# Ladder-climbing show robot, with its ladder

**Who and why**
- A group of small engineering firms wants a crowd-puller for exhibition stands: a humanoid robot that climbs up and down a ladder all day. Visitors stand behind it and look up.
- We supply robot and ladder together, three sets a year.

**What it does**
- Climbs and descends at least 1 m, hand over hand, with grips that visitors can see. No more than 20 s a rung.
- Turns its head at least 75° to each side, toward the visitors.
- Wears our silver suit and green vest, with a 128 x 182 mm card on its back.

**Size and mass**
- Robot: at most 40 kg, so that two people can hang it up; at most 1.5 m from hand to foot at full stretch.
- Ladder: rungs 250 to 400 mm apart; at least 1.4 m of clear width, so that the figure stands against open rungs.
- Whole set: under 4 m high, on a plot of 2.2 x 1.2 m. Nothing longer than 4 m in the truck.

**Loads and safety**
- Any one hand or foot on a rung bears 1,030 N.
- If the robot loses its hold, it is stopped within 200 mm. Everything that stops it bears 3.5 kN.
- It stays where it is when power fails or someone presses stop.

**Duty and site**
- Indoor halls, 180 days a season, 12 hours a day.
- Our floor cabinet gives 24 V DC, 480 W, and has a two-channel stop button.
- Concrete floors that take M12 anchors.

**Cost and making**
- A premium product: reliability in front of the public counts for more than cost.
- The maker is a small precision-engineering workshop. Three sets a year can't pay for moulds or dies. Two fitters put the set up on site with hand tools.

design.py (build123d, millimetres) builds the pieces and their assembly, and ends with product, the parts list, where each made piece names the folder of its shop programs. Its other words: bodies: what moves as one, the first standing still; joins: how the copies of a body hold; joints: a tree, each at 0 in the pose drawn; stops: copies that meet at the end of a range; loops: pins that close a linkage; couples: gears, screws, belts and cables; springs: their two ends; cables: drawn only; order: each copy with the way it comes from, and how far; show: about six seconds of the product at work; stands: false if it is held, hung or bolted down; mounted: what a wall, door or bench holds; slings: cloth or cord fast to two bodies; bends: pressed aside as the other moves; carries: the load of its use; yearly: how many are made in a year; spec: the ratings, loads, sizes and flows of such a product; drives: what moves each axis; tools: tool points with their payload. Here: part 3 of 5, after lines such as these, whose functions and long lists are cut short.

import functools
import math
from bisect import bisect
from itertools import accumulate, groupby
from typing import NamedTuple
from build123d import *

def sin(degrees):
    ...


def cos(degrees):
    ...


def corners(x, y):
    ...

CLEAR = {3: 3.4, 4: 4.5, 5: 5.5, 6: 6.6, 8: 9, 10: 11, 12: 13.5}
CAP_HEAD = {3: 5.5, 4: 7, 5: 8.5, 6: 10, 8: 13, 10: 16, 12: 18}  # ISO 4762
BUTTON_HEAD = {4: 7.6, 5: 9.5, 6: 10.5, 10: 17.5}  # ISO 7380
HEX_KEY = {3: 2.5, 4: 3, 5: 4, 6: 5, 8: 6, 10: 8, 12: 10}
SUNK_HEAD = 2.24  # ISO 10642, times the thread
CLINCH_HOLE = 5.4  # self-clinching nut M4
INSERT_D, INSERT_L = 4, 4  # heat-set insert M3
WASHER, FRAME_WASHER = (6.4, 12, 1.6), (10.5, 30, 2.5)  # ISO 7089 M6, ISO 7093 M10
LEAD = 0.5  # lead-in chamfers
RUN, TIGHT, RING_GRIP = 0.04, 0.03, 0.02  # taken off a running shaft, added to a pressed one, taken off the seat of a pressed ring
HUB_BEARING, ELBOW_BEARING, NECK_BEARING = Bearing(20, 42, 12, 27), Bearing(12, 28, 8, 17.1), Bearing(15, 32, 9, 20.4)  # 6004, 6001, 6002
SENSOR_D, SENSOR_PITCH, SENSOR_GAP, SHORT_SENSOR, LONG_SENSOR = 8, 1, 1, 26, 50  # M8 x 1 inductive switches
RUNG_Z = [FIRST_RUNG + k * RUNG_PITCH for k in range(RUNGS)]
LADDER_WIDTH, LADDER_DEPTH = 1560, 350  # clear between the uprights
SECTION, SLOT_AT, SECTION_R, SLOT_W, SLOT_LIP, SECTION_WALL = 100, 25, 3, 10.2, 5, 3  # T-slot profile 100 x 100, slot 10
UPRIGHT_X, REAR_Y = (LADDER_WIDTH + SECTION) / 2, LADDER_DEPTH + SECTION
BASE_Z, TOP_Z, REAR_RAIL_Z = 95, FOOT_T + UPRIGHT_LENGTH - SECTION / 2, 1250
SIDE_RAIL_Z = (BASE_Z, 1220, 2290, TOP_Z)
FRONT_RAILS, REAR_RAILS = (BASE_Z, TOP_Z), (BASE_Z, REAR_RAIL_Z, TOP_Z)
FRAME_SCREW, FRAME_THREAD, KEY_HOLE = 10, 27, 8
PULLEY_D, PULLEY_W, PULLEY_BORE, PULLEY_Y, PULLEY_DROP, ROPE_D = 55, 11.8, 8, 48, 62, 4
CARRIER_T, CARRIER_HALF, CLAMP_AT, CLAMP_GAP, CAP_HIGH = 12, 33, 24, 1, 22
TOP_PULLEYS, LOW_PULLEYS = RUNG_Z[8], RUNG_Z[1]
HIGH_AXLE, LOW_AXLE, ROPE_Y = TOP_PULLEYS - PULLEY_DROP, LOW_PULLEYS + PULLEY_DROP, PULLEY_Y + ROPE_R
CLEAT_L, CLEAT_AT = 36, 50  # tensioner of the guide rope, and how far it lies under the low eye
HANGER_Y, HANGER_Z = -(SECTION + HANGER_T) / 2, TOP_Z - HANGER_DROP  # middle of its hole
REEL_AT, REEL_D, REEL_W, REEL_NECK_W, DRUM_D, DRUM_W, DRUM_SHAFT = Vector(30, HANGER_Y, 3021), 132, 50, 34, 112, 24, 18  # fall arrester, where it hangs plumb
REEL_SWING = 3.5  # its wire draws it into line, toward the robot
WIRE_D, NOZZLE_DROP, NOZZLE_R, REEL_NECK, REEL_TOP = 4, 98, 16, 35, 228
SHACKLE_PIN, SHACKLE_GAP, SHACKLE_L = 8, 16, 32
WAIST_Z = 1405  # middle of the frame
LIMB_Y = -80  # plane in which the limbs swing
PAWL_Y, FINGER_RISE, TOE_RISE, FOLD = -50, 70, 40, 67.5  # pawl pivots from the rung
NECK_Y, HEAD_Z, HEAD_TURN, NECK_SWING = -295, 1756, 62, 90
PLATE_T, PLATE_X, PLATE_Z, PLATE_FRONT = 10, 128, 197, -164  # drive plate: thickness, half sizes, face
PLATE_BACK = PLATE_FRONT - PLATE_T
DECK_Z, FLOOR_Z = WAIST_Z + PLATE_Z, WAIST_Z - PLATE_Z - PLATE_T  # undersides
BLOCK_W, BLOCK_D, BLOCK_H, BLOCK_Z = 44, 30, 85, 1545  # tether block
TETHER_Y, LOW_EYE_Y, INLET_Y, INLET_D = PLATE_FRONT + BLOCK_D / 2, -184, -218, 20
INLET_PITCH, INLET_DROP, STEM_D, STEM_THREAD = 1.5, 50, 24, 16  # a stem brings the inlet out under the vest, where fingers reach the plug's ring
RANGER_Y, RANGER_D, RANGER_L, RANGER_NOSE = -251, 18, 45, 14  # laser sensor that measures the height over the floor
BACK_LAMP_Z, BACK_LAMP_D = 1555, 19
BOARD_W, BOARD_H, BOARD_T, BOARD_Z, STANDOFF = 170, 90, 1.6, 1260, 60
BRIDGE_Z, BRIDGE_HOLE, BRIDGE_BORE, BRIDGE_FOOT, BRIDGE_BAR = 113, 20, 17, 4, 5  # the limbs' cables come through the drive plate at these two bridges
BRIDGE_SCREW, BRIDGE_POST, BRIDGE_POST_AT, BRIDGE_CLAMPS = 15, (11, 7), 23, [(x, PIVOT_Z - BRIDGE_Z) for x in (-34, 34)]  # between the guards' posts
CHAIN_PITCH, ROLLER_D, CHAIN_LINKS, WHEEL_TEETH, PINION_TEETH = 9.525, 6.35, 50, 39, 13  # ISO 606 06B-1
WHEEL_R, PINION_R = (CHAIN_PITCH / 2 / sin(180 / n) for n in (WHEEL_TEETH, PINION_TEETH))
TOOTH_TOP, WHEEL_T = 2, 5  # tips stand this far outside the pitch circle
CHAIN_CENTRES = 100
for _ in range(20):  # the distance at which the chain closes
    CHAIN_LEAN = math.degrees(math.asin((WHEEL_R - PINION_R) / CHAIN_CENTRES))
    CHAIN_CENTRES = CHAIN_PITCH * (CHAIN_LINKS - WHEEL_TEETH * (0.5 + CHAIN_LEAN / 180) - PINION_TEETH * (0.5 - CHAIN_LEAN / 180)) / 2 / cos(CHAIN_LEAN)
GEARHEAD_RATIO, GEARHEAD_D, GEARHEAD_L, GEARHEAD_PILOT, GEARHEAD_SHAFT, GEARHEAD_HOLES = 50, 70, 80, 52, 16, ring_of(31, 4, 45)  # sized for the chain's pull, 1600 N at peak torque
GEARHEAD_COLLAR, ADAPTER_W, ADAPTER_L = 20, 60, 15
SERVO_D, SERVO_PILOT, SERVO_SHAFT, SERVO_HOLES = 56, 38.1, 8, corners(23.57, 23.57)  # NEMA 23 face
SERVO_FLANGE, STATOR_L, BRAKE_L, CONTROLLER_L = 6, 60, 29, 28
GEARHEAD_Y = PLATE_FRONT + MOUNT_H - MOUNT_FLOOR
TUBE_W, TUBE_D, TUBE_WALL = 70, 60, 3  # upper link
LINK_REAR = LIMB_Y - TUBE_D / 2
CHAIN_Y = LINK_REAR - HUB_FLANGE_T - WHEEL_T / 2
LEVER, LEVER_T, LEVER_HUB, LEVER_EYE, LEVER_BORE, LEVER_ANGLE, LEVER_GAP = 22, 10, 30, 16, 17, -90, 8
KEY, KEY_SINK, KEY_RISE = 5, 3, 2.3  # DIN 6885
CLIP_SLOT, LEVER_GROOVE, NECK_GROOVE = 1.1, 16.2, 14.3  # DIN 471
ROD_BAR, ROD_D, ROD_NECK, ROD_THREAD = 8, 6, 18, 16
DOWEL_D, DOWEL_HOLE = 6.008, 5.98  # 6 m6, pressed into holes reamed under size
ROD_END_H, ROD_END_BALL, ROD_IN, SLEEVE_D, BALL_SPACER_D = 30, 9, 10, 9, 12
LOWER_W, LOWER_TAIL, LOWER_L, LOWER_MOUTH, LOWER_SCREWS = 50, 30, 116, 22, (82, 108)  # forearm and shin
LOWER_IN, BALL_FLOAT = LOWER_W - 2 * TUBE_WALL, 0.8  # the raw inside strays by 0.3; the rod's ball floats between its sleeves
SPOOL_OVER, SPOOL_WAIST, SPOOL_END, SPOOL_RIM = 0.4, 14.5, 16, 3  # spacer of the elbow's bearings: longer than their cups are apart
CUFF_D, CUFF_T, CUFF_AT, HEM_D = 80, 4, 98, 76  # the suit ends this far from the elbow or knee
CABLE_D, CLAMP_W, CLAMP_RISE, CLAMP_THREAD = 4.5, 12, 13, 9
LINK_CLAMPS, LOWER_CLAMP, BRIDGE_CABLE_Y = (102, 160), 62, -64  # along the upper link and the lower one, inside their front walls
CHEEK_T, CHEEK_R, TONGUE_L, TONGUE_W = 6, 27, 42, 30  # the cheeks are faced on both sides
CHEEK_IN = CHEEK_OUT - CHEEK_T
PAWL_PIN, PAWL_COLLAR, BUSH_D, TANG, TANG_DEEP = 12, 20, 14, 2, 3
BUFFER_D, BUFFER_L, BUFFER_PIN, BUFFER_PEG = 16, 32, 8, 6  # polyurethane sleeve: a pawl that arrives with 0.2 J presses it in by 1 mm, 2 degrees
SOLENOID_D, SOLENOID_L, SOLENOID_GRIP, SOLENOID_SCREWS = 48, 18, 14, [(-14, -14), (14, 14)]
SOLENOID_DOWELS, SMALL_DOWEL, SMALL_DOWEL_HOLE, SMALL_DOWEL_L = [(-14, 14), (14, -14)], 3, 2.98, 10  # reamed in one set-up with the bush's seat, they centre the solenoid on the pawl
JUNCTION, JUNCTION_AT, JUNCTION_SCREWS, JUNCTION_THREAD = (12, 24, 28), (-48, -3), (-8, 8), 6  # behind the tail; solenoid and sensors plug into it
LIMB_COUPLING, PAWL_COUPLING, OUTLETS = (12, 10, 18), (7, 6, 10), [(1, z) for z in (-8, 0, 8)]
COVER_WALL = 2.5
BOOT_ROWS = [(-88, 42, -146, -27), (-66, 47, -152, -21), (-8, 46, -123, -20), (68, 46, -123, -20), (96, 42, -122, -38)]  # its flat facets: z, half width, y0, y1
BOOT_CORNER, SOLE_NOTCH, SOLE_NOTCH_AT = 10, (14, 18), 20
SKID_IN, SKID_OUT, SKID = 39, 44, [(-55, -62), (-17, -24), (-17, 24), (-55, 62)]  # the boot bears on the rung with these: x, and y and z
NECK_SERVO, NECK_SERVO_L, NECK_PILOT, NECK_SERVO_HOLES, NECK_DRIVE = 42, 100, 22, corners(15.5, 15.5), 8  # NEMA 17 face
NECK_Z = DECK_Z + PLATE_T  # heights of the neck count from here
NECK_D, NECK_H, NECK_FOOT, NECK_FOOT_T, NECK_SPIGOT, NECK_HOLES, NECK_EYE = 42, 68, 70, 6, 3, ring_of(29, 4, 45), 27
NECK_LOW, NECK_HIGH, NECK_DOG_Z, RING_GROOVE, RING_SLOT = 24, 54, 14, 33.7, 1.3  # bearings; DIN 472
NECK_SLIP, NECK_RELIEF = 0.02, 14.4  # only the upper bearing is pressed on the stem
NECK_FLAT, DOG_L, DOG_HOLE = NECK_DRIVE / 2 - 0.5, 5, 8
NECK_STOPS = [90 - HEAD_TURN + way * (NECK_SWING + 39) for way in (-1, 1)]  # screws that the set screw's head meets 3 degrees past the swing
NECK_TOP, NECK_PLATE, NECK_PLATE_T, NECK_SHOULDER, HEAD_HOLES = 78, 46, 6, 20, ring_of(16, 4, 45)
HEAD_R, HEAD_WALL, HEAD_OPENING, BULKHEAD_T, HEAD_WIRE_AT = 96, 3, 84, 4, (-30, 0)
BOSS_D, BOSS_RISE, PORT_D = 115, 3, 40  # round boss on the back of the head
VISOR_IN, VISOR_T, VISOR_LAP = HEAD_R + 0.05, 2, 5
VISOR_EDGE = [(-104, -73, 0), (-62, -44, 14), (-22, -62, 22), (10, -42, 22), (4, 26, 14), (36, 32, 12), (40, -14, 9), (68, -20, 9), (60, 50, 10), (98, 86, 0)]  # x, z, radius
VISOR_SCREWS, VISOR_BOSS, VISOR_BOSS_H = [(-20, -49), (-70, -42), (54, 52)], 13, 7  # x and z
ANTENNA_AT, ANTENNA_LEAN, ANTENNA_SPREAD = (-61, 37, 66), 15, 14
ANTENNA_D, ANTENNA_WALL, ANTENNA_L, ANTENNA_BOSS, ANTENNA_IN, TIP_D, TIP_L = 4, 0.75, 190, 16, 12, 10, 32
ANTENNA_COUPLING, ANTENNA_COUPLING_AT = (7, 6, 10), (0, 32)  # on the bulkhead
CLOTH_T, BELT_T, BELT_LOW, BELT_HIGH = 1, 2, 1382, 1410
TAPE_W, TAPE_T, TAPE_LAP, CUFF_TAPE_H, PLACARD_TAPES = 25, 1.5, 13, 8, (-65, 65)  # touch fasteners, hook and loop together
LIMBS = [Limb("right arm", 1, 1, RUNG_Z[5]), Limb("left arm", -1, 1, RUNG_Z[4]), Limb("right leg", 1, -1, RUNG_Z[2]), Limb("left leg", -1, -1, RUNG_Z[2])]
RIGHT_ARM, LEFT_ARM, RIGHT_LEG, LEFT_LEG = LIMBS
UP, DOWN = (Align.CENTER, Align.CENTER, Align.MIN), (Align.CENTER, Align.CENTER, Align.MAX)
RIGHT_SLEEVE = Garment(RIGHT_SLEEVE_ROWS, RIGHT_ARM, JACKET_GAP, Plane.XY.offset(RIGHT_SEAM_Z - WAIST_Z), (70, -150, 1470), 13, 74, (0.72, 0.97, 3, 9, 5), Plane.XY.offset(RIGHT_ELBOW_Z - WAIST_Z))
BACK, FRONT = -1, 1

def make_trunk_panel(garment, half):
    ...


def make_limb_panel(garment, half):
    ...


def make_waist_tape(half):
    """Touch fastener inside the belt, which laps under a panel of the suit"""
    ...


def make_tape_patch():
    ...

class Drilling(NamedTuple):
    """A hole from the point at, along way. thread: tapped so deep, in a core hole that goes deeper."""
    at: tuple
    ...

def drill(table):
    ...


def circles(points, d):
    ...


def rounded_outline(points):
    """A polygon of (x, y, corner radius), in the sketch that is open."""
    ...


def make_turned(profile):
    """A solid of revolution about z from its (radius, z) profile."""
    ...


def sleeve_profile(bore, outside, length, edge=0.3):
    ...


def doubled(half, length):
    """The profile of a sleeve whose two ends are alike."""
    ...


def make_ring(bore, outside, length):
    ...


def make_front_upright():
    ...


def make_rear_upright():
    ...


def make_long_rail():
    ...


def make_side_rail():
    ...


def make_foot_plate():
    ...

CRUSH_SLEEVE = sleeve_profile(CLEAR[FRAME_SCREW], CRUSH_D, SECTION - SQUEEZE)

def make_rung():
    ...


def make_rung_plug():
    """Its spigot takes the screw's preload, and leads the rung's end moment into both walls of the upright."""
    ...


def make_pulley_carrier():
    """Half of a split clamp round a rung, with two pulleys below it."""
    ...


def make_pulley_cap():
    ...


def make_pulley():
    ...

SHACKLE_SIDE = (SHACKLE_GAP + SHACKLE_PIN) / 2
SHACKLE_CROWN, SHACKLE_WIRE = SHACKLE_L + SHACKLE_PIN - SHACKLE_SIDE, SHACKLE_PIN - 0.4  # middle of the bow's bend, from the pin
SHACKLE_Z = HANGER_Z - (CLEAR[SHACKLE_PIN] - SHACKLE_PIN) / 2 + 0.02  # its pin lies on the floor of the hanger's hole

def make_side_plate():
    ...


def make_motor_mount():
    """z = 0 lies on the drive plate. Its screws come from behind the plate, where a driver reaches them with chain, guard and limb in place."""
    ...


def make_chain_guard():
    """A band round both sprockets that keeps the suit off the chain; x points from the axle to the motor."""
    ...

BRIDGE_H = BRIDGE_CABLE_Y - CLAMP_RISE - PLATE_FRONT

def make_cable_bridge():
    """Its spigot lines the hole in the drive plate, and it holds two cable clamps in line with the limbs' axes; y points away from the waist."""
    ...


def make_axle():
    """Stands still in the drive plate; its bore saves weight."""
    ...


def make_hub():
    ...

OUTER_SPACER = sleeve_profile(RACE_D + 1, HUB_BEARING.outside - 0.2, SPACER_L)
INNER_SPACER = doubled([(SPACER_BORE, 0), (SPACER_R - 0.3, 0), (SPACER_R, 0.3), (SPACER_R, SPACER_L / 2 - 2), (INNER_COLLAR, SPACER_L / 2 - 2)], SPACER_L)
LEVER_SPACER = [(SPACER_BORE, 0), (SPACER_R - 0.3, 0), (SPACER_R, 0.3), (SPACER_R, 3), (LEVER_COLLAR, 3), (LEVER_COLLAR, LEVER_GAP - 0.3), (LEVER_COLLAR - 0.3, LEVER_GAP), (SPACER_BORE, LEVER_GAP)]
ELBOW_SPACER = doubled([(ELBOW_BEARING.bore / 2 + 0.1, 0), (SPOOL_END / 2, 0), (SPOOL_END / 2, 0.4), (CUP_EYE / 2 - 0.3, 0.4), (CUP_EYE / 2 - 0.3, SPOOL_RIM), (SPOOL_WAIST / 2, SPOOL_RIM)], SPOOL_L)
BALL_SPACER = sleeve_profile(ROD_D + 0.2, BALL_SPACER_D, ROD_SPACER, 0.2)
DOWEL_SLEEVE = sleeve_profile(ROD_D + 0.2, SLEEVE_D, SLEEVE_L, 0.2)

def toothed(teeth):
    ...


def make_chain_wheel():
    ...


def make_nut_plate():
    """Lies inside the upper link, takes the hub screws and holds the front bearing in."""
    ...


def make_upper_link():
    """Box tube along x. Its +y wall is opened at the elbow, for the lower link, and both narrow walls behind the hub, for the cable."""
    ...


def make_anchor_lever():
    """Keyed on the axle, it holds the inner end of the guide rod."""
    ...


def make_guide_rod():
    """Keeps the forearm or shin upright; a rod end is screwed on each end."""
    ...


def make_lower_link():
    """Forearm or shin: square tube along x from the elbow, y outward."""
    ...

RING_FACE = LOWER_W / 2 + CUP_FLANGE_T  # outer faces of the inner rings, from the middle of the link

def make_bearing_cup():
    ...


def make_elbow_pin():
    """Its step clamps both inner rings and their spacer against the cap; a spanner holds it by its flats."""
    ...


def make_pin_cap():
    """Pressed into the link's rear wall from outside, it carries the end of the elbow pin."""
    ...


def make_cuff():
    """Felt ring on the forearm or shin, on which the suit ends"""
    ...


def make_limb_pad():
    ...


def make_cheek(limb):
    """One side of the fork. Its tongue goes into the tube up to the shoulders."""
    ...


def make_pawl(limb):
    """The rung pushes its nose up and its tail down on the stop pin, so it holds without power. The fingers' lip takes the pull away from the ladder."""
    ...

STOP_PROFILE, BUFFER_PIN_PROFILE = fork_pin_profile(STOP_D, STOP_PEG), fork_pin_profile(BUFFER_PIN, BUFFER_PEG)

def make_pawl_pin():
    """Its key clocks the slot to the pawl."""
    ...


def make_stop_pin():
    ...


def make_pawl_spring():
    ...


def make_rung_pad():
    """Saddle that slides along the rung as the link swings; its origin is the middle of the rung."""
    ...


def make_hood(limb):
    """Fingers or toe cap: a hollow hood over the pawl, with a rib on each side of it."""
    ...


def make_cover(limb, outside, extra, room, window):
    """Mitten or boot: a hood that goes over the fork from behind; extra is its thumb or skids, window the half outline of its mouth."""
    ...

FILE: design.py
def boot_body(wall):
    """The boot's block, or with a wall the room inside it, which is open above."""
    with BuildPart() as body:
        for k, (z, half, y0, y1) in enumerate(BOOT_ROWS):
            with BuildSketch(Plane.XY.offset(z + wall * {0: 1, len(BOOT_ROWS) - 1: 0.1}.get(k, 0))):
                with Locations((0, (y0 + y1) / 2)):
                    RectangleRounded(2 * (half - wall), y1 - y0 - 2 * wall, BOOT_CORNER - wall)
        loft(ruled=True)
    return body.part


def make_boot():
    sole, _, _, toe = BOOT_ROWS[0]
    with BuildPart() as skids:  # left unpainted
        with BuildSketch(Plane.YZ.offset(SKID_IN), Plane.YZ.offset(-SKID_OUT)):
            add(rounded_outline([(y, z, 10 * (y > PAWL_Y)) for y, z in SKID]))
        extrude(amount=SKID_OUT - SKID_IN)
    shell = make_cover(RIGHT_LEG, boot_body(0), skids.part, boot_body(COVER_WALL), [(40, -56, 6), (41.5, 68, 6), (30, 78, 6), (30, 110, 0)])
    with BuildPart() as boot:
        add(shell)
        with BuildSketch(Plane.XY.offset(sole)):
            with Locations((-SOLE_NOTCH_AT, toe), (SOLE_NOTCH_AT, toe)):
                RectangleRounded(SOLE_NOTCH[0], 2 * SOLE_NOTCH[1], 4)
        extrude(amount=SOLE_NOTCH[1], mode=Mode.SUBTRACT)
    return boot.part


# ================================================================ neck and head
NECK_BORE = NECK_BEARING.outside / 2
NECK_RING = NECK_HIGH + NECK_BEARING.width
NECK_HOUSING_PROFILE = [(NECK_EYE / 2, -NECK_SPIGOT), (NECK_BORE - RUN / 2 - LEAD, -NECK_SPIGOT), (NECK_BORE - RUN / 2, LEAD - NECK_SPIGOT), (NECK_BORE - RUN / 2, 0), (NECK_FOOT / 2, 0), (NECK_FOOT / 2, NECK_FOOT_T),
                        (NECK_D / 2, NECK_FOOT_T), (NECK_D / 2, NECK_H - LEAD), (NECK_D / 2 - LEAD, NECK_H), (NECK_BORE + LEAD, NECK_H), (NECK_BORE, NECK_H - LEAD), (NECK_BORE, NECK_LOW), (NECK_EYE / 2, NECK_LOW)]
NECK_SPACER = sleeve_profile(NECK_EYE + 1, NECK_BEARING.outside - 0.2, NECK_HIGH - NECK_LOW - NECK_BEARING.width)
NECK_STEM, NECK_STEM_END, NECK_SOCKET = (NECK_BEARING.bore + RING_GRIP / 2) / 2, 3, 19
NECK_PILOT_R, NECK_APART = (NECK_BEARING.bore - NECK_SLIP) / 2, NECK_HIGH - NECK_LOW - NECK_BEARING.width
NECK_WAIST = (NECK_LOW + NECK_BEARING.width + 1, NECK_HIGH - 2)  # from, to
NECK_INNER_SPACER = doubled([(NECK_BEARING.bore / 2 + 0.15, 0), (NECK_SHOULDER / 2 - 0.3, 0), (NECK_SHOULDER / 2, 0.3), (NECK_SHOULDER / 2, NECK_APART / 2 - 2), (NECK_EYE / 2 + 0.1, NECK_APART / 2 - 2)], NECK_APART)
NECK_SHAFT_PROFILE = [(0, NECK_STEM_END), (NECK_PILOT_R - LEAD, NECK_STEM_END), (NECK_PILOT_R, NECK_STEM_END + LEAD), (NECK_PILOT_R, NECK_HIGH - 1), (NECK_STEM, NECK_HIGH), (NECK_STEM, NECK_RING),
                      (NECK_SHOULDER / 2, NECK_RING), (NECK_SHOULDER / 2, NECK_TOP - NECK_PLATE_T),
                      (NECK_PLATE / 2, NECK_TOP - NECK_PLATE_T), (NECK_PLATE / 2, NECK_TOP), (NECK_STEM, NECK_TOP), (NECK_STEM, NECK_TOP + NECK_SPIGOT - LEAD), (NECK_STEM - LEAD, NECK_TOP + NECK_SPIGOT), (0, NECK_TOP + NECK_SPIGOT)]
NECK_DOG_HOLE, *NECK_STOP_HOLES = (Drilling((NECK_D / 2 * cos(a), NECK_D / 2 * sin(a), NECK_DOG_Z), (-cos(a), -sin(a), 0), d, NECK_D / 4) for a, d in ((90, DOG_HOLE), *((a, 5) for a in NECK_STOPS)))


def make_neck_housing():
    with BuildPart() as housing:
        add(make_turned(NECK_HOUSING_PROFILE))
        with Locations((0, 0, NECK_RING)):
            Cylinder(RING_GROOVE / 2, RING_SLOT, align=UP, mode=Mode.SUBTRACT)
        drill(Drilling((x, y, 0), (0, 0, 1), CLEAR[5], NECK_FOOT_T) for x, y in NECK_HOLES)
        drill([NECK_DOG_HOLE, *NECK_STOP_HOLES])
    return housing.part


def make_neck_shaft():
    """Its set screw bears on the flat of the servo's shaft, and its head runs between the two stops."""
    with BuildPart() as shaft:
        add(make_turned(NECK_SHAFT_PROFILE))
        with Locations((0, 0, NECK_LOW - CLIP_SLOT)):
            add(make_ring(NECK_GROOVE, NECK_SHOULDER, CLIP_SLOT), mode=Mode.SUBTRACT)
        with Locations((0, 0, NECK_WAIST[0])):
            add(make_ring(NECK_RELIEF, NECK_SHOULDER, NECK_WAIST[1] - NECK_WAIST[0]), mode=Mode.SUBTRACT)
        drill([Drilling((0, 0, NECK_STEM_END), (0, 0, 1), NECK_DRIVE, NECK_SOCKET), Drilling((0, NECK_STEM, NECK_DOG_Z), (0, -1, 0), 4, NECK_STEM)])
        drill(Drilling((x, y, NECK_TOP), (0, 0, -1), 4, NECK_PLATE_T) for x, y in HEAD_HOLES)
    return shaft.part


HEAD_YAW = HEAD_TURN - 90  # the head's own x points out of its back
BULKHEAD_Z = NECK_Z + NECK_TOP - HEAD_Z


def ball(radius, pole=(1, 0, 0), seam=(0, 0, 1)):
    return Solid.make_sphere(radius, Plane((0, 0, 0), x_dir=seam, z_dir=pole))


def visor_room(inset):
    """All that lies under the visor, seen from the side."""
    outline = rounded_outline([*VISOR_EDGE, (98, 2 * HEAD_R, 0), (-2 * HEAD_R, 2 * HEAD_R, 0), (-2 * HEAD_R, VISOR_EDGE[0][1], 0)])
    face = Face(outline.outer_wire().offset_2d(-inset)) if inset else outline
    return Solid.extrude(Plane.XZ.offset(-2 * HEAD_R) * face, (0, -4 * HEAD_R, 0))


def visor_seats(side, radius):
    """Planes on a ball of that radius, one at each of a visor's screws."""
    ways = [Vector(x, side * math.sqrt(HEAD_R**2 - x * x - z * z), z) / HEAD_R for x, z in VISOR_SCREWS]
    return [Plane(way * radius, z_dir=way) for way in ways]

VISOR_SUNK, INSERT_FACE = VISOR_IN + VISOR_T - 0.1, HEAD_R - 0.25  # from the middle of the head


def make_head_shell():
    rim = math.sqrt(HEAD_R**2 - (BOSS_D / 2) ** 2)
    with BuildPart() as head:
        add(ball(HEAD_R))
        with BuildSketch():
            with BuildLine():
                Polyline((HEAD_R + 1, PORT_D / 2), (HEAD_R + 1, 0), (rim - 4, 0), (rim - 4, BOSS_D / 2), (rim + 1, BOSS_D / 2))
                Spline((rim + 1, BOSS_D / 2), (rim + BOSS_RISE + 5, BOSS_D / 2 - 5), (HEAD_R - 2, BOSS_D / 2 - 20), (HEAD_R + 1, PORT_D / 2), tangents=((1, -0.2), (0.05, -1)))
            make_face()
        revolve(axis=Axis.X)
        add(ball(HEAD_R - HEAD_WALL) - Pos(0, 0, BULKHEAD_Z) * Box(3 * HEAD_R, 3 * HEAD_R, BULKHEAD_T, align=UP, mode=Mode.PRIVATE), mode=Mode.SUBTRACT)
        add(visor_room(VISOR_LAP), mode=Mode.SUBTRACT)  # the visors lap over the rim that is left
        with Locations(*visor_seats(1, INSERT_FACE), *visor_seats(-1, INSERT_FACE)):
            Cylinder(VISOR_BOSS / 2, VISOR_BOSS_H, align=DOWN)
            Cylinder(INSERT_D / 2, INSERT_L + 1.5, align=DOWN, mode=Mode.SUBTRACT)
        drill([Drilling((HEAD_R + 2, 0, 0), (-1, 0, 0), PORT_D + 0.3, 2 + PORT_DEEP), Drilling((0, 0, BULKHEAD_Z), (0, 0, -1), HEAD_OPENING, HEAD_R)])
        drill(Drilling((x, y, BULKHEAD_Z), (0, 0, 1), d, BULKHEAD_T) for x, y, d in [(0, 0, 2 * NECK_STEM + 0.3), (*HEAD_WIRE_AT, 10), *((x, y, CLEAR[4]) for x, y in HEAD_SCREW_AT)])
    return head.part


PORT_DEEP = 2
HEAD_SCREW_AT = [(x * cos(HEAD_YAW) + y * sin(HEAD_YAW), y * cos(HEAD_YAW) - x * sin(HEAD_YAW)) for x, y in HEAD_HOLES]


def make_head_port():
    """Dark dished cap in the middle of the boss."""
    return make_turned([(0, 0), (PORT_D / 2, 0), (PORT_D / 2, 3.5), (PORT_D / 2 - 1, 4.5), (PORT_D / 2 - 4, 4.5), (PORT_D / 2 - 7, 1.6), (0, 1.6)])


def antenna_plane(side):
    x, y, z = ANTENNA_AT
    return Plane((x, side * y, z), z_dir=(-math.tan(math.radians(ANTENNA_LEAN)), side * math.tan(math.radians(ANTENNA_SPREAD)), 1))


@functools.cache
def make_right_visor():
    aside = (1, 1, -1), (1, -2, -1)
    with BuildPart() as visor:
        add(ball(VISOR_IN + VISOR_T, *aside))
        with Locations(antenna_plane(1).offset(-8)):
            Cone(ANTENNA_BOSS / 2 + 2, ANTENNA_BOSS / 2 - 3, ANTENNA_IN + 10, align=UP)
        add(ball(VISOR_IN, *aside), mode=Mode.SUBTRACT)
        add(visor_room(0), mode=Mode.INTERSECT)
        split(bisect_by=Plane.XZ, keep=Keep.BOTTOM)
        top = antenna_plane(1).offset(ANTENNA_IN + 2)
        drill([Drilling(top.origin, -top.z_dir, ANTENNA_D + 0.15, ANTENNA_IN), Drilling(top.origin, -top.z_dir, ANTENNA_D - 2 * ANTENNA_WALL, 3 * ANTENNA_IN)])
        with Locations(*visor_seats(1, VISOR_SUNK)):
            CounterSinkHole(CLEAR[3] / 2, SUNK_HEAD * 3 / 2, depth=2 * VISOR_T, counter_sink_angle=90)
            Cylinder(SUNK_HEAD * 3 / 2, 1, align=UP, mode=Mode.SUBTRACT)
    return visor.part


def make_left_visor():
    return mirror(make_right_visor(), about=Plane.XZ)


def make_antenna():
    """Nylon tube, which gives way to a knock."""
    return make_ring(ANTENNA_D - 2 * ANTENNA_WALL, ANTENNA_D, ANTENNA_L)


# ================================================================ bought parts, to their catalogue sizes
def socket(size, top, deep):
    with BuildSketch(Plane.XY.offset(top), mode=Mode.PRIVATE) as hexagon:
        RegularPolygon(size / 2, 6, major_radius=False)
    extrude(hexagon.sketch, amount=-deep, mode=Mode.SUBTRACT)


def shank(d, length):
    return [(0, -length), (d / 2 - 0.08 * d, -length), (d / 2, 0.08 * d - length)]


@functools.cache
def make_cap_screw(d, length):
    r = CAP_HEAD[d] / 2
    with BuildPart() as screw:
        add(make_turned([*shank(d, length), (d / 2, 0), (r, 0), (r, 0.9 * d), (r - 0.1 * d, d), (0, d)]))
        socket(HEX_KEY[d], d, 0.55 * d)
    return screw.part


@functools.cache
def make_button_screw(d, length):
    r, high = BUTTON_HEAD[d] / 2, 0.55 * d
    with BuildPart() as screw:
        with BuildSketch(Plane.XZ):
            with BuildLine():
                Polyline((0.4 * d, high), (0, high), *shank(d, length), (d / 2, 0), (r, 0), (r, 0.15 * high))
                RadiusArc((r, 0.15 * high), (0.4 * d, high), -d)
            make_face()
        revolve(axis=Axis.Z)
        socket(0.62 * d, high, 0.6 * high)
    return screw.part


def make_sunk_screw(d, length):
    with BuildPart() as screw:
        add(make_turned([*shank(d, length), (d / 2, (1 - SUNK_HEAD) * d / 2), (SUNK_HEAD * d / 2, 0), (0, 0)]))
        socket(0.6 * d, 0, 0.44 * d)
    return screw.part


def make_set_screw(d, length):
    with BuildPart() as screw:
        add(make_turned([*shank(d, length), (d / 2, 0), (0, 0)]))
        socket(d / 2, 0, d / 2)
    return screw.part


SHOULDER_L, SHOULDER_THREAD, SHOULDER_NECK = 12, 11, 2.6  # ISO 7379, 8 x 12


def make_shoulder_screw():
    r, top = PULLEY_BORE / 2, SHOULDER_L + 5.5
    with BuildPart() as screw:
        add(make_turned([(0, -SHOULDER_THREAD), (2.4, -SHOULDER_THREAD), (3, 0.6 - SHOULDER_THREAD), (3, -SHOULDER_NECK), (2.29, -SHOULDER_NECK), (2.29, 0), (r - 0.24, 0), (r, 0.24), (r, SHOULDER_L - 2),
                         (0.94 * r, SHOULDER_L - 2), (0.94 * r, SHOULDER_L), (6.5, SHOULDER_L), (6.5, top - 0.52), (5.98, top), (0, top)]))
        socket(4, top, 3.3)
    return screw.part


def make_nut(d, flats, high):
    with BuildPart() as nut:
        with BuildSketch():
            RegularPolygon(flats / 2, 6, major_radius=False)
            circles([(0, 0)], d)
        extrude(amount=high)
    return nut.part


INSERT_PROFILE = [(1.5, 0), (1.5, -INSERT_L), (INSERT_D / 2, -INSERT_L), (INSERT_D / 2, 0)]


def make_clinch_nut():
    return make_turned([(2, -0.9), (CLINCH_HOLE / 2, -0.9), (CLINCH_HOLE / 2, 0), (3.95, 0), (3.95, 2), (2, 2)])


SLOT_NUT_NOSE, SLOT_NUT_T = 2.5, 8


def make_slot_nut():
    """z = 0 bears under the lips of the slot, which runs along x."""
    right = [(5.5, -SLOT_NUT_T), (9.5, -3.8), (9.5, 0), (5, 0), (5, SLOT_NUT_NOSE)]
    with BuildPart() as nut:
        with BuildSketch(Plane.YZ):
            Polygon(*right, *((-y, z) for y, z in right[::-1]), align=None)
        extrude(amount=10, both=True)
        Hole(4)
    return nut.part


def make_shackle_bow():
    """z is the pin's axis; the bow lies along x."""
    side, crown, d = SHACKLE_SIDE, SHACKLE_CROWN, SHACKLE_PIN
    with BuildPart() as bow:
        with BuildLine() as spine:
            Line((d - 2, 0, -side), (crown, 0, -side))
            ThreePointArc((crown, 0, -side), (crown + side, 0, 0), (crown, 0, side))
            Line((crown, 0, side), (d - 2, 0, side))
        with BuildSketch(Plane((d - 2, 0, -side), z_dir=(1, 0, 0))):
            Circle(SHACKLE_WIRE / 2)
        sweep(path=spine.line)
        with Locations((0, 0, -side), (0, 0, side)):
            Cylinder(d, d)
        drill([Drilling((0, 0, 0), (0, 0, -1), d, 2 * side), Drilling((0, 0, 0), (0, 0, 1), d + 0.4, 2 * side)])
    return bow.part


def make_shackle_pin():
    end = SHACKLE_GAP / 2 + SHACKLE_PIN
    with BuildPart() as pin:
        add(make_turned([*shank(SHACKLE_PIN, end), (SHACKLE_PIN / 2, end), (6, end), (6, end + 2), (0, end + 2)]))
        with Locations((0, 0, end + 2)):
            Box(11, 4, 10, align=UP)
    return pin.part


def make_cleat():
    with BuildPart() as cleat:
        with BuildSketch():
            with Locations((3, 0)):
                SlotOverall(17, 10)
            circles([(0, 0), (6, 0)], ROPE_D)
        extrude(amount=CLEAT_L)
    return cleat.part


def make_coupling_socket(wide, high, long):
    """Keyed half of a wire-to-wire connector: its mouth lies on z = 0, its adhesive foot at -y."""
    with BuildPart() as half:
        Box(wide, high, long, align=UP)
        Box(wide - 2, high - 2, long / 2, align=UP, mode=Mode.SUBTRACT)
        with Locations((0, high / 2, 0)):
            Box(2, 3, long / 2, align=UP, mode=Mode.SUBTRACT)
    return half.part


def make_coupling_plug(wide, high, long):
    with BuildPart() as half:
        Box(wide - 2, high - 2, long)
        with Locations((0, high / 2 - 1, 0)):  # key and latch
            Box(2, 3, long)
    return half.part


def junction_mouths():
    """Of the limb's plug, at -y, and of the three small ones, at -x; z points into the block."""
    x, y, _ = JUNCTION
    return [Plane((0, -y / 2, 0), x_dir=(0, 0, 1), z_dir=(0, 1, 0)), *(Plane((-x / 2, *outlet), x_dir=(0, 0, 1), z_dir=(1, 0, 0)) for outlet in OUTLETS)]


JUNCTION_TAPS = [Drilling((0, y, way * JUNCTION[2] / 2), (0, 0, -way), 3, JUNCTION_THREAD) for way in (-1, 1) for y in JUNCTION_SCREWS]


def make_junction():
    with BuildPart() as block:
        Box(*JUNCTION)
        for mouth, size in zip(junction_mouths(), (LIMB_COUPLING, *[PAWL_COUPLING] * len(OUTLETS))):
            add(mouth * make_coupling_plug(*size), mode=Mode.SUBTRACT)
        drill(JUNCTION_TAPS)
    return block.part


def make_cable_clamp():
    """Its foot lies on z = 0, and the cable along x."""
    with BuildPart() as clamp:
        Box(CLAMP_W, CLAMP_W, CLAMP_RISE + 5, align=UP)
        fillet(clamp.edges().filter_by(Axis.X).group_by(Axis.Z)[-1], 4)
        drill([Drilling((-CLAMP_W, 0, CLAMP_RISE), (1, 0, 0), CABLE_D, 2 * CLAMP_W), Drilling((0, 0, 0), (0, 0, 1), 4, CLAMP_THREAD)])
    return clamp.part


def make_standoff():
    with BuildPart() as standoff:
        with BuildSketch():
            RegularPolygon(3.5, 6, major_radius=False)
        extrude(amount=STANDOFF)
        Cylinder(2, 8, align=DOWN)
        drill([Drilling((0, 0, STANDOFF), (0, 0, -1), 4, 10)])
    return standoff.part


def make_dowel(d, length):
    return make_turned([*shank(d, 0), (d / 2, length - 0.08 * d), (0.42 * d, length), (0, length)])


def make_key(length):
    with BuildPart() as key:
        Box(length, KEY, KEY, align=UP)
        chamfer(key.edges(), 0.3)
    return key.part


def make_eye_bolt(d, length, collar, outer, inner, high):
    wire, step = (outer - inner) / 2, collar / 3
    with BuildPart() as bolt:
        add(make_turned([*shank(d, length), (d / 2, 0), (collar / 2, 0), (collar / 2, 0.45 * step), (0.28 * wire, step), (0, step)]))
        with Locations(Location((0, 0, high - outer / 2 + 1.2), (90, 0, 0))):
            Torus(outer / 2 - wire / 2, wire / 2)
    return bolt.part


def make_inner_ring(bearing):
    return make_ring(bearing.bore, bearing.land, bearing.width)


def make_outer_ring(bearing):
    """With the balls and seals, which lie a little below its faces."""
    seal, race, r, w = bearing.land / 2 + 0.25, (bearing.outside + 0.4 * bearing.bore) / 2.8, bearing.outside / 2, bearing.width
    return make_turned([(seal, 0.4), (race, 0.4), (race, 0), (r - 0.3, 0), (r, 0.3), (r, w - 0.3), (r - 0.3, w), (race, w), (race, w - 0.4), (seal, w - 0.4)])


def make_bush():
    return make_turned([(PAWL_PIN / 2, -CHEEK_T), (BUSH_D / 2 - 0.2, -CHEEK_T), (BUSH_D / 2, 0.6 - CHEEK_T), (BUSH_D / 2, 0), (10, 0), (10, 1), (PAWL_PIN / 2, 1)])


def make_shaft_circlip(groove, wide, lug):
    with BuildPart() as clip:
        with BuildSketch():
            with Locations((0, 0.2 * wide)):
                Circle(groove / 2 + 0.8 * wide)
            with Locations((0, -0.3 * groove)):
                Rectangle(10, groove, align=(Align.CENTER, Align.MAX))
            Circle(groove / 2 + lug, mode=Mode.INTERSECT)
            circles([(0, 0)], groove)
            Rectangle(3.3, groove, align=(Align.CENTER, Align.MAX), mode=Mode.SUBTRACT)
            circles([(x, -groove / 2 - 1.4) for x in (-3.3, 3.3)], 1.7)
        extrude(amount=1)
    return clip.part


def make_bore_circlip():
    r = RING_GROOVE / 2
    with BuildPart() as clip:
        with BuildSketch():
            Circle(r)
            circles([(0, -0.6)], RING_GROOVE - 5.2)
            with Locations((0, 2.2 - r)):
                Rectangle(16, 6)
            Circle(r, mode=Mode.INTERSECT)
            Rectangle(6.6, 2 * r, align=(Align.CENTER, Align.MAX), mode=Mode.SUBTRACT)
            circles([(x, 3.7 - r) for x in (-5.6, 5.6)], 2.2)
        extrude(amount=1.2)
    return clip.part


def make_rod_end_body():
    with BuildPart() as body:
        with Locations(Location((0, 0, 0), (90, 0, 0))):
            Cylinder(9, 6.75)
        fillet(body.edges().filter_by(GeomType.CIRCLE), 1)
        with Locations((0, 0, -ROD_END_H)):
            Cylinder(5, ROD_END_H - 7.7, align=UP)
        with BuildSketch(Plane.XY.offset(-ROD_END_H)):
            RegularPolygon(5.5, 6, major_radius=False)
        extrude(amount=5)
        drill([Drilling((0, 0, -ROD_END_H), (0, 0, 1), ROD_D, 12)])
        Sphere(6.38, mode=Mode.SUBTRACT)
    return body.part


def make_rod_end_ball():
    with BuildPart() as rod_ball:
        Sphere(6.35)
        Box(13, ROD_END_BALL, 13, mode=Mode.INTERSECT)
        drill([Drilling((0, -ROD_END_BALL, 0), (0, 1, 0), ROD_D, 2 * ROD_END_BALL)])
    return rod_ball.part


def make_sensor(length, d=SENSOR_D):
    """Its face lies on z = 0, its barrel along z."""
    return make_turned([(0, 0), (d / 2 - 0.5, 0), (d / 2, 0.5), (d / 2, length), (0, length)])


def make_solenoid_case():
    with BuildPart() as case:
        add(make_turned([(0, 0), (SOLENOID_D / 2, 0), (SOLENOID_D / 2, SOLENOID_L - 1.5), (SOLENOID_D / 2 - 1.5, SOLENOID_L), (0, SOLENOID_L)]))
        drill([Drilling((0, 0, 0), (0, 0, 1), 6.06, 3), Drilling((0, 0, 3), (0, 0, 1), 24, 5.2), *(Drilling((x, y, 0), (0, 0, 1), SMALL_DOWEL + 0.02, 5) for x, y in SOLENOID_DOWELS)])
        with Locations((0, 0, SOLENOID_L)), Locations(*SOLENOID_SCREWS):
            CounterBoreHole(CLEAR[3] / 2, 3, SOLENOID_L - SOLENOID_GRIP)
    return case.part


def make_solenoid_armature():
    with BuildPart() as armature:
        add(make_turned([(0, 0), (3, 0), (3, 3.1), (11.7, 3.1), (11.7, 8.1), (0, 8.1)]))
        Box(5.5, TANG, TANG_DEEP, align=DOWN)
    return armature.part


CLAMP_HUB, CLAMP_SLIT, CLAMP_SCREW = 28, 1, (8, 3.5, -71.5)  # slit hub of the sun wheel, and the seat of its screw


def make_gearhead_case():
    """Two planetary stages; z = 0 is its face."""
    with BuildPart() as case:
        Cylinder(GEARHEAD_D / 2, GEARHEAD_L - ADAPTER_L, align=DOWN)
        Cylinder(GEARHEAD_PILOT / 2 - 0.01, 3, align=UP)
        with BuildSketch(Plane.XY.offset(-GEARHEAD_L)):
            RectangleRounded(ADAPTER_W, ADAPTER_W, 6)
        extrude(amount=ADAPTER_L)
        drill([Drilling((0, 0, 3), (0, 0, -1), GEARHEAD_COLLAR + 0.06, 20), Drilling((0, 0, -17), (0, 0, -1), 44.4, 40), Drilling((0, 0, -57), (0, 0, -1), CLAMP_HUB + 0.06, 23), Drilling((0, 0, -GEARHEAD_L), (0, 0, 1), SERVO_PILOT + 0.04, 2.5),
               Drilling((CLAMP_SCREW[0], 0, CLAMP_SCREW[2]), (0, 1, 0), 8, GEARHEAD_D)])
        drill([*(Drilling((x, y, 0), (0, 0, -1), 5, 12) for x, y in GEARHEAD_HOLES), *(Drilling((x, y, -GEARHEAD_L), (0, 0, 1), 4, 12) for x, y in SERVO_HOLES)])
    return case.part


PINION_T, PINION_L, PINION_HUB, PINION_KEY = 5.3, 25, 28, 20
PINION_SEAT = CHAIN_Y + PINION_T / 2 - PINION_L - GEARHEAD_Y  # shoulder of the gearhead's shaft
PINION_SCREW = PINION_L / 2  # behind the middle of the teeth


def make_gearhead_output():
    end = PINION_SEAT + PINION_L
    with BuildPart() as output:
        add(make_turned([(0, -48), (22, -48), (22, -17.1), (GEARHEAD_COLLAR / 2, -17.1), (GEARHEAD_COLLAR / 2, PINION_SEAT), (GEARHEAD_SHAFT / 2, PINION_SEAT), (GEARHEAD_SHAFT / 2, end - LEAD), (GEARHEAD_SHAFT / 2 - LEAD, end), (0, end)]))
        with Locations((GEARHEAD_SHAFT / 2 - KEY_SINK + KEY / 2, 0, PINION_SEAT + 2)):
            Box(KEY, KEY, PINION_KEY, align=UP, mode=Mode.SUBTRACT)
    return output.part


def make_gearhead_input():
    """Sun wheel with the hub that clamps the servo's shaft."""
    r, (x, y, z) = CLAMP_HUB / 2, CLAMP_SCREW
    with BuildPart() as sun:
        add(make_turned([(0, -48.5), (r + 2, -48.5), (r + 2, -56.9), (r, -56.9), (r, -77), (SERVO_SHAFT / 2, -77), (SERVO_SHAFT / 2, -58), (0, -58)]))
        with Locations((0, 0, -77)):
            Box(r, CLAMP_SLIT, 17, align=(Align.MIN, Align.CENTER, Align.MIN), mode=Mode.SUBTRACT)
        drill([Drilling((x, y, z), (0, 1, 0), 7.5, r), Drilling((x, y, z), (0, -1, 0), CLEAR[4], y), Drilling((x, 0, z), (0, -1, 0), 4, r)])
    return sun.part


def make_servo_stator():
    with BuildPart() as stator:
        with BuildSketch():
            RectangleRounded(SERVO_D + 0.4, SERVO_D + 0.4, 4.6)
            circles(SERVO_HOLES, CLEAR[4])
        extrude(amount=-SERVO_FLANGE)
        Cylinder(SERVO_D / 2, STATOR_L, align=DOWN)
        Cylinder(SERVO_PILOT / 2, 1.6, align=UP)
        drill([Drilling((0, 0, 1.6), (0, 0, -1), SERVO_SHAFT + 0.06, 2 * STATOR_L), Drilling((0, 0, -9), (0, 0, -1), 27, 44)])
    return stator.part


def make_servo_rotor():
    end, r = -STATOR_L - BRAKE_L, SERVO_SHAFT / 2
    return make_turned([(0, 21), (r, 21), (r, -9.1), (13, -9.1), (13, -52.9), (r, -52.9), (r, end), (0, end)])


def make_servo_brake():
    top, r = -STATOR_L, SERVO_D / 2
    return make_turned([(SERVO_SHAFT / 2 + 0.2, top), (r - 1, top), (r, top - 1), (r, top - BRAKE_L + 1), (r - 1, top - BRAKE_L), (SERVO_SHAFT / 2 + 0.2, top - BRAKE_L)])


SERVO_PLUG = (0, SERVO_D / 2 + 6, -STATOR_L - BRAKE_L - 4)  # mouth of the angled plug, in the servo's own axes


def make_servo_controller():
    """Encoder, amplifier and controller, with the plug for supply, bus and home sensor."""
    top, r = -STATOR_L - BRAKE_L, SERVO_D / 2
    with BuildPart() as module:
        add(make_turned([(0, top - 1), (6, top - 1), (6, top), (r, top), (r, top - CONTROLLER_L + 2), (r - 2, top - CONTROLLER_L), (0, top - CONTROLLER_L)]))
        with Locations((0, SERVO_PLUG[1] - 2, SERVO_PLUG[2])):
            Box(20, 16, 20, align=DOWN)
    return module.part


def make_pinion():
    """Its hub points along z; a tooth gap and the keyway lie along x."""
    with BuildPart() as pinion:
        extrude(toothed(PINION_TEETH), amount=PINION_T / 2, both=True)
        Cylinder(PINION_HUB / 2, PINION_L - PINION_T / 2, align=UP)
        Cylinder(GEARHEAD_SHAFT / 2, 3 * PINION_L, mode=Mode.SUBTRACT)
        Box(GEARHEAD_SHAFT / 2 + KEY_RISE, KEY, 3 * PINION_L, align=(Align.MIN, Align.CENTER, Align.CENTER), mode=Mode.SUBTRACT)
        drill([Drilling((PINION_HUB / 2, 0, PINION_SCREW), (-1, 0, 0), 5, PINION_HUB / 2)])
    return pinion.part


def chain_frame(limb):
    return Plane((limb.pivot.X, CHAIN_Y, limb.pivot.Z), x_dir=limb.to_motor, z_dir=(0, -limb.side, 0))


def chain_pins(limb):
    """Where the pins lie, seated in the teeth of the chain wheel; and the angle of a gap of the pinion."""
    run, wrap, step = CHAIN_CENTRES * cos(CHAIN_LEAN) / CHAIN_PITCH, PINION_TEETH * (0.5 - CHAIN_LEAN / 180), 360 / WHEEL_TEETH
    gap = chain_frame(limb).to_local_coords(chain_frame(limb).origin + limb.along)
    first, pins = ((CHAIN_LEAN - 90 - math.degrees(math.atan2(gap.Y, gap.X))) / step + 2 * run + wrap) % 1, []
    for s in (first + k for k in range(CHAIN_LINKS)):
        if s < run:
            pins.append(Vector(sin(CHAIN_LEAN), cos(CHAIN_LEAN)) * WHEEL_R + Vector(cos(CHAIN_LEAN), -sin(CHAIN_LEAN)) * s * CHAIN_PITCH)
        elif s < run + wrap:
            pins.append(Vector(CHAIN_CENTRES, 0) + Vector(0, PINION_R).rotate(Axis.Z, -CHAIN_LEAN - (s - run) * 360 / PINION_TEETH))
        elif s < 2 * run + wrap:
            pins.append(Vector(CHAIN_CENTRES + PINION_R * sin(CHAIN_LEAN), -PINION_R * cos(CHAIN_LEAN)) - Vector(cos(CHAIN_LEAN), sin(CHAIN_LEAN)) * (s - run - wrap) * CHAIN_PITCH)
        else:
            pins.append(Vector(0, -WHEEL_R).rotate(Axis.Z, CHAIN_LEAN - (s - 2 * run - wrap) * step))
    return pins, 90 - CHAIN_LEAN - (first - run) * 360 / PINION_TEETH


def make_chain(limb):
    pins = chain_pins(limb)[0]
    links = [Location((p + q) / 2, math.degrees(math.atan2(q.Y - p.Y, q.X - p.X))) for p, q in zip(pins, pins[1:] + pins[:1])]
    with BuildPart() as chain:
        for places, inside, thick in ((links[::2], 2.86, 1.3), (links[1::2], 4.32, 1.05)):
            for low in (inside, -inside - thick):
                with BuildSketch(Plane.XY.offset(low)):
                    with Locations(*places):
                        SlotCenterToCenter(CHAIN_PITCH, 8.26)
                extrude(amount=thick)
        with Locations(*pins):
            Cylinder(ROLLER_D / 2, 5.72)
            Cylinder(1.64, 12)
    return chain.part


NECK_PLUG = (0, NECK_SERVO / 2 + 8, 12 - NECK_SERVO_L)


def make_neck_servo_case():
    with BuildPart() as case:
        with BuildSketch():
            RectangleRounded(NECK_SERVO, NECK_SERVO, 4)
        extrude(amount=-NECK_SERVO_L)
        Cylinder(NECK_PILOT / 2 - 0.02, 2, align=UP)
        with Locations((0, NECK_SERVO / 2, NECK_PLUG[2])):
            Box(18, 16, 14)
        drill([Drilling((0, 0, 2), (0, 0, -1), NECK_DRIVE + 0.06, 14), Drilling((0, 0, -12), (0, 0, -1), 30, 16.2), *(Drilling((x, y, 0), (0, 0, -1), 3, 8) for x, y in NECK_SERVO_HOLES)])
    return case.part


def make_neck_servo_output():
    r, end = NECK_DRIVE / 2 - 0.01, PLATE_T + NECK_STEM_END + NECK_SOCKET - 2
    with BuildPart() as output:
        add(make_turned([(0, -28.1), (14.8, -28.1), (14.8, -12.1), (r, -12.1), (r, end - LEAD), (r - LEAD, end), (0, end)]))
        with Locations((0, NECK_DRIVE - 0.5, end)):
            Box(NECK_DRIVE, NECK_DRIVE, 15, align=DOWN, mode=Mode.SUBTRACT)
    return output.part


def make_back_lamp():
    r = BACK_LAMP_D / 2
    return make_turned([(0, -28), (r, -28), (r, 0), (11, 0), (11, 1.4), (10.2, 2.2), (6.5, 2.2), (5, 4.2), (0, 4.2)])


def make_tip_lamp():
    with BuildPart() as lamp:
        Cylinder(TIP_D / 2, TIP_L, align=UP)
        fillet(lamp.edges().filter_by(GeomType.CIRCLE).sort_by(Axis.Z)[-1], TIP_D / 2 - 0.5)
        chamfer(lamp.edges().filter_by(GeomType.CIRCLE).sort_by(Axis.Z)[0], 2)
        drill([Drilling((0, 0, 0), (0, 0, 1), ANTENNA_D + 0.1, TIP_SOCKET)])
    return lamp.part


TIP_SOCKET, INLET_L, PLUG_L = 8, 20, 46


def make_inlet():
    """z = 0 is the outside of the panel."""
    return make_turned([(0, -13), (8, -13), (8, -3), (13, -3), (13, 0), (INLET_D / 2, 0), (INLET_D / 2, INLET_L), (0, INLET_L)])


def make_inlet_stem():
    r, bore, end = INLET_D / 2, 8, INLET_L + 2 - INLET_DROP
    return make_turned([(r, -INLET_DROP), (STEM_D / 2, -INLET_DROP), (STEM_D / 2, 0), (r, 0), (r, STEM_THREAD), (bore, STEM_THREAD), (bore, end), (r, end)])


def make_plug():
    return make_turned([(0, -10), (8, -10), (8, 0), (10, 0), (10, -14), (9, -15), (9, -34), (6, -PLUG_L), (0, -PLUG_L)])


# ================================================================ where everything goes
FORE, AFT, RIGHT, LEFT, OVER, UNDER = Vector(0, 1, 0), Vector(0, -1, 0), Vector(1, 0, 0), Vector(-1, 0, 0), Vector(0, 0, 1), Vector(0, 0, -1)
BOTH = (-1, 1)


def at(point, z_dir, x_dir=None):
    return Location(Plane(point, x_dir=x_dir, z_dir=z_dir))


def deep(point, y):
    return Vector(point.X, y, point.Z)


def through_plate(points, y, way):
    return [at((x, y, z + WAIST_Z), way) for x, z in points]


def on_axle(y, way=FORE):
    return [at(deep(limb.pivot, y), way, limb.along) for limb in LIMBS]


def on_lever(y, out=0):
    return [at(deep(limb.pivot + limb.lever * out, y), FORE, limb.lever) for limb in LIMBS]


def on_elbow(y, way):
    return [at(deep(limb.elbow, y), way) for limb in LIMBS]


def both_sides_of_elbow(distance):
    return [at(limb.elbow + FORE * way * distance, FORE * way) for limb in LIMBS for way in BOTH]


def elbow_bearings():
    return [at(limb.elbow + FORE * way * (RING_FACE - ELBOW_BEARING.width + SPOOL_OVER * (way > 0)), FORE * way) for limb in LIMBS for way in BOTH]


def open_side(limb):
    return Vector(-limb.side * sin(limb.angle), 0, cos(limb.angle)) * limb.up


def cable_clamps(limb):
    """Inside the front walls: two in the upper link, one in the lower."""
    tube = OVER * limb.up
    return [*(at(deep(limb.pivot + limb.along * s, LINK_REAR + TUBE_D - TUBE_WALL), AFT, limb.along) for s in LINK_CLAMPS), at(deep(limb.elbow + tube * LOWER_CLAMP, LIMB_Y + LOWER_IN / 2), AFT, tube)]


def bridge(limb):
    return at((0, PLATE_FRONT, WAIST_Z + limb.up * BRIDGE_Z), FORE, LEFT * limb.up)


def bridge_clamp(limb):
    return at((limb.side * BRIDGE_CLAMPS[1][0], PLATE_FRONT + BRIDGE_H, limb.pivot.Z), FORE, RIGHT * limb.side)


def pinion_gap(limb):
    angle = chain_pins(limb)[1]
    return chain_frame(limb).x_dir * cos(angle) + chain_frame(limb).y_dir * sin(angle)


def on_motor(y):
    return [at(deep(limb.motor, y), FORE, RIGHT * limb.up) for limb in LIMBS]


def rod_pins(limb):
    return limb.pivot + limb.lever * LEVER, limb.elbow + limb.lever * LEVER


def pawl_pivot(limb):
    return Vector(limb.elbow.X, PAWL_Y, limb.rung + limb.rise)


def on_pawl(limb, point=(0, 0), z=0, way=1):
    return at(pawl_pivot(limb) + Vector(z, *point), RIGHT * way, FORE)


def junction(limb):
    """On the left cheek, with its inlet toward the lower link."""
    return on_pawl(limb, JUNCTION_AT, JUNCTION[2] / 2 - CHEEK_IN, limb.up)


def junction_plugs(limb):
    """The limb's plug, then the small ones from left to right."""
    inlet, *outlets = (junction(limb) * Location(mouth) for mouth in junction_mouths())
    return [inlet, *outlets[::limb.up]]


ROBOT = Pos(0, LIMB_Y, WAIST_Z)
BELT_Z, BELT_IN = (BELT_LOW + BELT_HIGH) / 2, (CLOTH_T - BELT_T) / 2
WAIST_TAPES = [at((0, LIMB_Y, BELT_Z + limb.up * ((BELT_HIGH - BELT_LOW - TAPE_W) / 2 + TAPE_LAP)), OVER * limb.side, RIGHT * limb.side) for limb in LIMBS]
NECK = Pos(0, NECK_Y, NECK_Z)
HEAD = Pos(0, NECK_Y, HEAD_Z) * Rot(0, 0, HEAD_YAW)
BOARD_Y = PLATE_BACK - STANDOFF
CARRIER_X = -CARRIER_T - PULLEY_W / 2 - 0.1
CARRIERS = [at((CARRIER_X, 0, TOP_PULLEYS), RIGHT, FORE), at((CARRIER_X, 0, LOW_PULLEYS), RIGHT, AFT)]
LONG_RAILS = [(0, z) for z in FRONT_RAILS] + [(REAR_Y, z) for z in REAR_RAILS]
SIDE_RAIL_SCREWS = [at((side * UPRIGHT_X + dx, REAR_Y / 2 + way * (LADDER_DEPTH / 2 + SLOT_LIP), z + dz), FORE * way) for side in BOTH for z in SIDE_RAIL_Z for way in BOTH for dx, dz in corners(SLOT_AT, SLOT_AT)]
FRAME_X = UPRIGHT_X + SECTION / 2 + FRAME_WASHER[2]
LONG_RAIL_SCREWS = [at((side * FRAME_X, y + dy, z + dz), RIGHT * side) for side in BOTH for y, z in LONG_RAILS for dy, dz in corners(SLOT_AT, SLOT_AT)]
RUNG_SCREWS = [at((side * FRAME_X, 0, z), RIGHT * side) for side in BOTH for z in RUNG_Z]  # these and the long rails' take 25 N m
HANGER = at((REEL_AT.X, -SECTION / 2, TOP_Z), AFT, RIGHT)
TOP_SHACKLE = at((REEL_AT.X, HANGER_Y, SHACKLE_Z), AFT, UNDER)
REEL_PIVOT = TOP_SHACKLE.position + UNDER * SHACKLE_CROWN
REEL = Location(REEL_PIVOT, (-REEL_SWING, 0, 0)) * Pos(REEL_AT - REEL_PIVOT)
NOZZLE, REEL_DOWN = (REEL * Pos(0, 0, -NOZZLE_DROP)).position, UNDER.rotate(Axis.X, -REEL_SWING)
TETHER_EYE, LOW_EYE = Vector(0, TETHER_Y, BLOCK_Z + BLOCK_H + 27.2), Vector(0, LOW_EYE_Y, FLOOR_Z - 37)  # middle of the one, lowest point of the other
SHACKLE = at(TETHER_EYE + OVER * (15 - SHACKLE_PIN / 2), FORE, OVER)
LOWER_FALL = (Vector(0, -ROPE_Y, LOW_AXLE) - LOW_EYE).normalized()
INLET_Z = FLOOR_Z - INLET_DROP

ANTENNA_COUPLINGS = [HEAD * at((ANTENNA_COUPLING_AT[0], side * ANTENNA_COUPLING_AT[1], BULKHEAD_Z + BULKHEAD_T + ANTENNA_COUPLING[1] / 2), LEFT, AFT) for side in (1, -1)]
ANTENNAE = [HEAD * Location(antenna_plane(side).offset(2)) for side in (1, -1)]
ROD_ENDS = [at(pin, limb.along * way, FORE.cross(limb.along)) for limb in LIMBS for pin, way in zip(rod_pins(limb), BOTH)]
SERVO_Y = GEARHEAD_Y - GEARHEAD_L
HOME_FACE = CHAIN_Y - WHEEL_T / 2 - 6 - SENSOR_GAP
FLOOR_PLUG = Vector(-330, REAR_Y / 2, 10)

if __name__ == "__main__":
    front_upright, rear_upright, long_rail, side_rail, foot_plate = make_front_upright(), make_rear_upright(), make_long_rail(), make_side_rail(), make_foot_plate()
    rung, rung_plug, foot_screw, rail_screw = make_rung(), make_rung_plug(), make_sunk_screw(FRAME_SCREW, 35), make_button_screw(FRAME_SCREW, 25)
    frame_screw, frame_washer, slot_nut = make_button_screw(FRAME_SCREW, 120), make_ring(*FRAME_WASHER), make_slot_nut()
    carrier, pulley_cap, pulley, pulley_screw = make_pulley_carrier(), make_pulley_cap(), make_pulley(), make_shoulder_screw()
    side_plate, motor_mount, chain_guard, standoff, clinch_nut = make_side_plate(), make_motor_mount(), make_chain_guard(), make_standoff(), make_clinch_nut()
    gearhead_case, gearhead_output, gearhead_input, pinion = make_gearhead_case(), make_gearhead_output(), make_gearhead_input(), make_pinion()
    stator, rotor, brake, controller = make_servo_stator(), make_servo_rotor(), make_servo_brake(), make_servo_controller()
    pinion_key, lever_key, pinion_screw, leg_chain = make_key(PINION_KEY), make_key(LEVER_T), make_set_screw(5, 5), make_chain(RIGHT_LEG)
    axle, hub, chain_wheel, nut_plate, upper_link, lower_link = make_axle(), make_hub(), make_chain_wheel(), make_nut_plate(), make_upper_link(), make_lower_link()
    outer_spacer, inner_spacer, lever_spacer, ball_spacer, dowel_sleeve = (make_turned(profile) for profile in (OUTER_SPACER, INNER_SPACER, LEVER_SPACER, BALL_SPACER, DOWEL_SLEEVE))
    hub_inner, elbow_inner, neck_inner = (make_inner_ring(bearing) for bearing in (HUB_BEARING, ELBOW_BEARING, NECK_BEARING))
    hub_outer, elbow_outer, neck_outer = (make_outer_ring(bearing) for bearing in (HUB_BEARING, ELBOW_BEARING, NECK_BEARING))
    anchor_lever, lever_clip, guide_rod, rod_end, rod_ball, jam_nut = make_anchor_lever(), make_shaft_circlip(LEVER_GROOVE, 2.3, 3.8), make_guide_rod(), make_rod_end_body(), make_rod_end_ball(), make_nut(6, 10, 3)
    dowel, bearing_cup, elbow_spacer, elbow_pin, pin_cap, cuff = make_dowel(DOWEL_D, LOWER_W), make_bearing_cup(), make_turned(ELBOW_SPACER), make_elbow_pin(), make_pin_cap(), make_cuff()
    limb_socket, antenna_socket, cable_clamp, cable_bridge = make_junction(), make_coupling_socket(*ANTENNA_COUPLING), make_cable_clamp(), make_cable_bridge()
    limb_plug, pawl_plug, antenna_plug = (make_coupling_plug(*size) for size in (LIMB_COUPLING, PAWL_COUPLING, ANTENNA_COUPLING))
    buffer_pin, buffer, small_dowel = make_turned(BUFFER_PIN_PROFILE), make_ring(BUFFER_PIN, BUFFER_D, BUFFER_L), make_dowel(SMALL_DOWEL + 0.005, SMALL_DOWEL_L)
    back_tape, front_tape, tape_patch, cuff_tape = make_waist_tape(BACK), make_waist_tape(FRONT), make_tape_patch(), make_ring(HEM_D - 2 * TAPE_T, HEM_D, CUFF_TAPE_H)
    crush_sleeve, shackle_bow, shackle_pin = make_turned(CRUSH_SLEEVE), make_shackle_bow(), make_shackle_pin()
    hand_cheek, foot_cheek, finger_pawl, toe_pawl, fingers, toe_cap = make_cheek(RIGHT_ARM), make_cheek(RIGHT_LEG), make_pawl(RIGHT_ARM), make_pawl(RIGHT_LEG), make_hood(RIGHT_ARM), make_hood(RIGHT_LEG)
    pawl_pin, stop_pin, rung_pad, bush, solenoid, armature, boot = make_pawl_pin(), make_stop_pin(), make_rung_pad(), make_bush(), make_solenoid_case(), make_solenoid_armature(), make_boot()
    short_sensor, long_sensor, sensor_nut, ranger_nut = make_sensor(SHORT_SENSOR), make_sensor(LONG_SENSOR), make_nut(SENSOR_D, 13, 4), make_nut(RANGER_D, 22, 4)
    antenna, tip_lamp, plug, insert, visor_screw = make_antenna(), make_tip_lamp(), make_plug(), make_turned(INSERT_PROFILE), make_sunk_screw(3, 6)
    washer, limb_pad, pawl_spring = make_ring(*WASHER), make_limb_pad(), make_pawl_spring()
    assembly = Compound(children=[
        ROBOT * make_trunk_panel(RIGHT_SLEEVE, BACK),  # Silver suit cloth right jacket back-1
        ROBOT * make_trunk_panel(RIGHT_SLEEVE, FRONT),  # Silver suit cloth right jacket front-1
        ROBOT * make_limb_panel(RIGHT_SLEEVE, BACK),  # Silver suit cloth right sleeve back-1
        ROBOT * make_limb_panel(RIGHT_SLEEVE, FRONT),  # Silver suit cloth right sleeve front-1
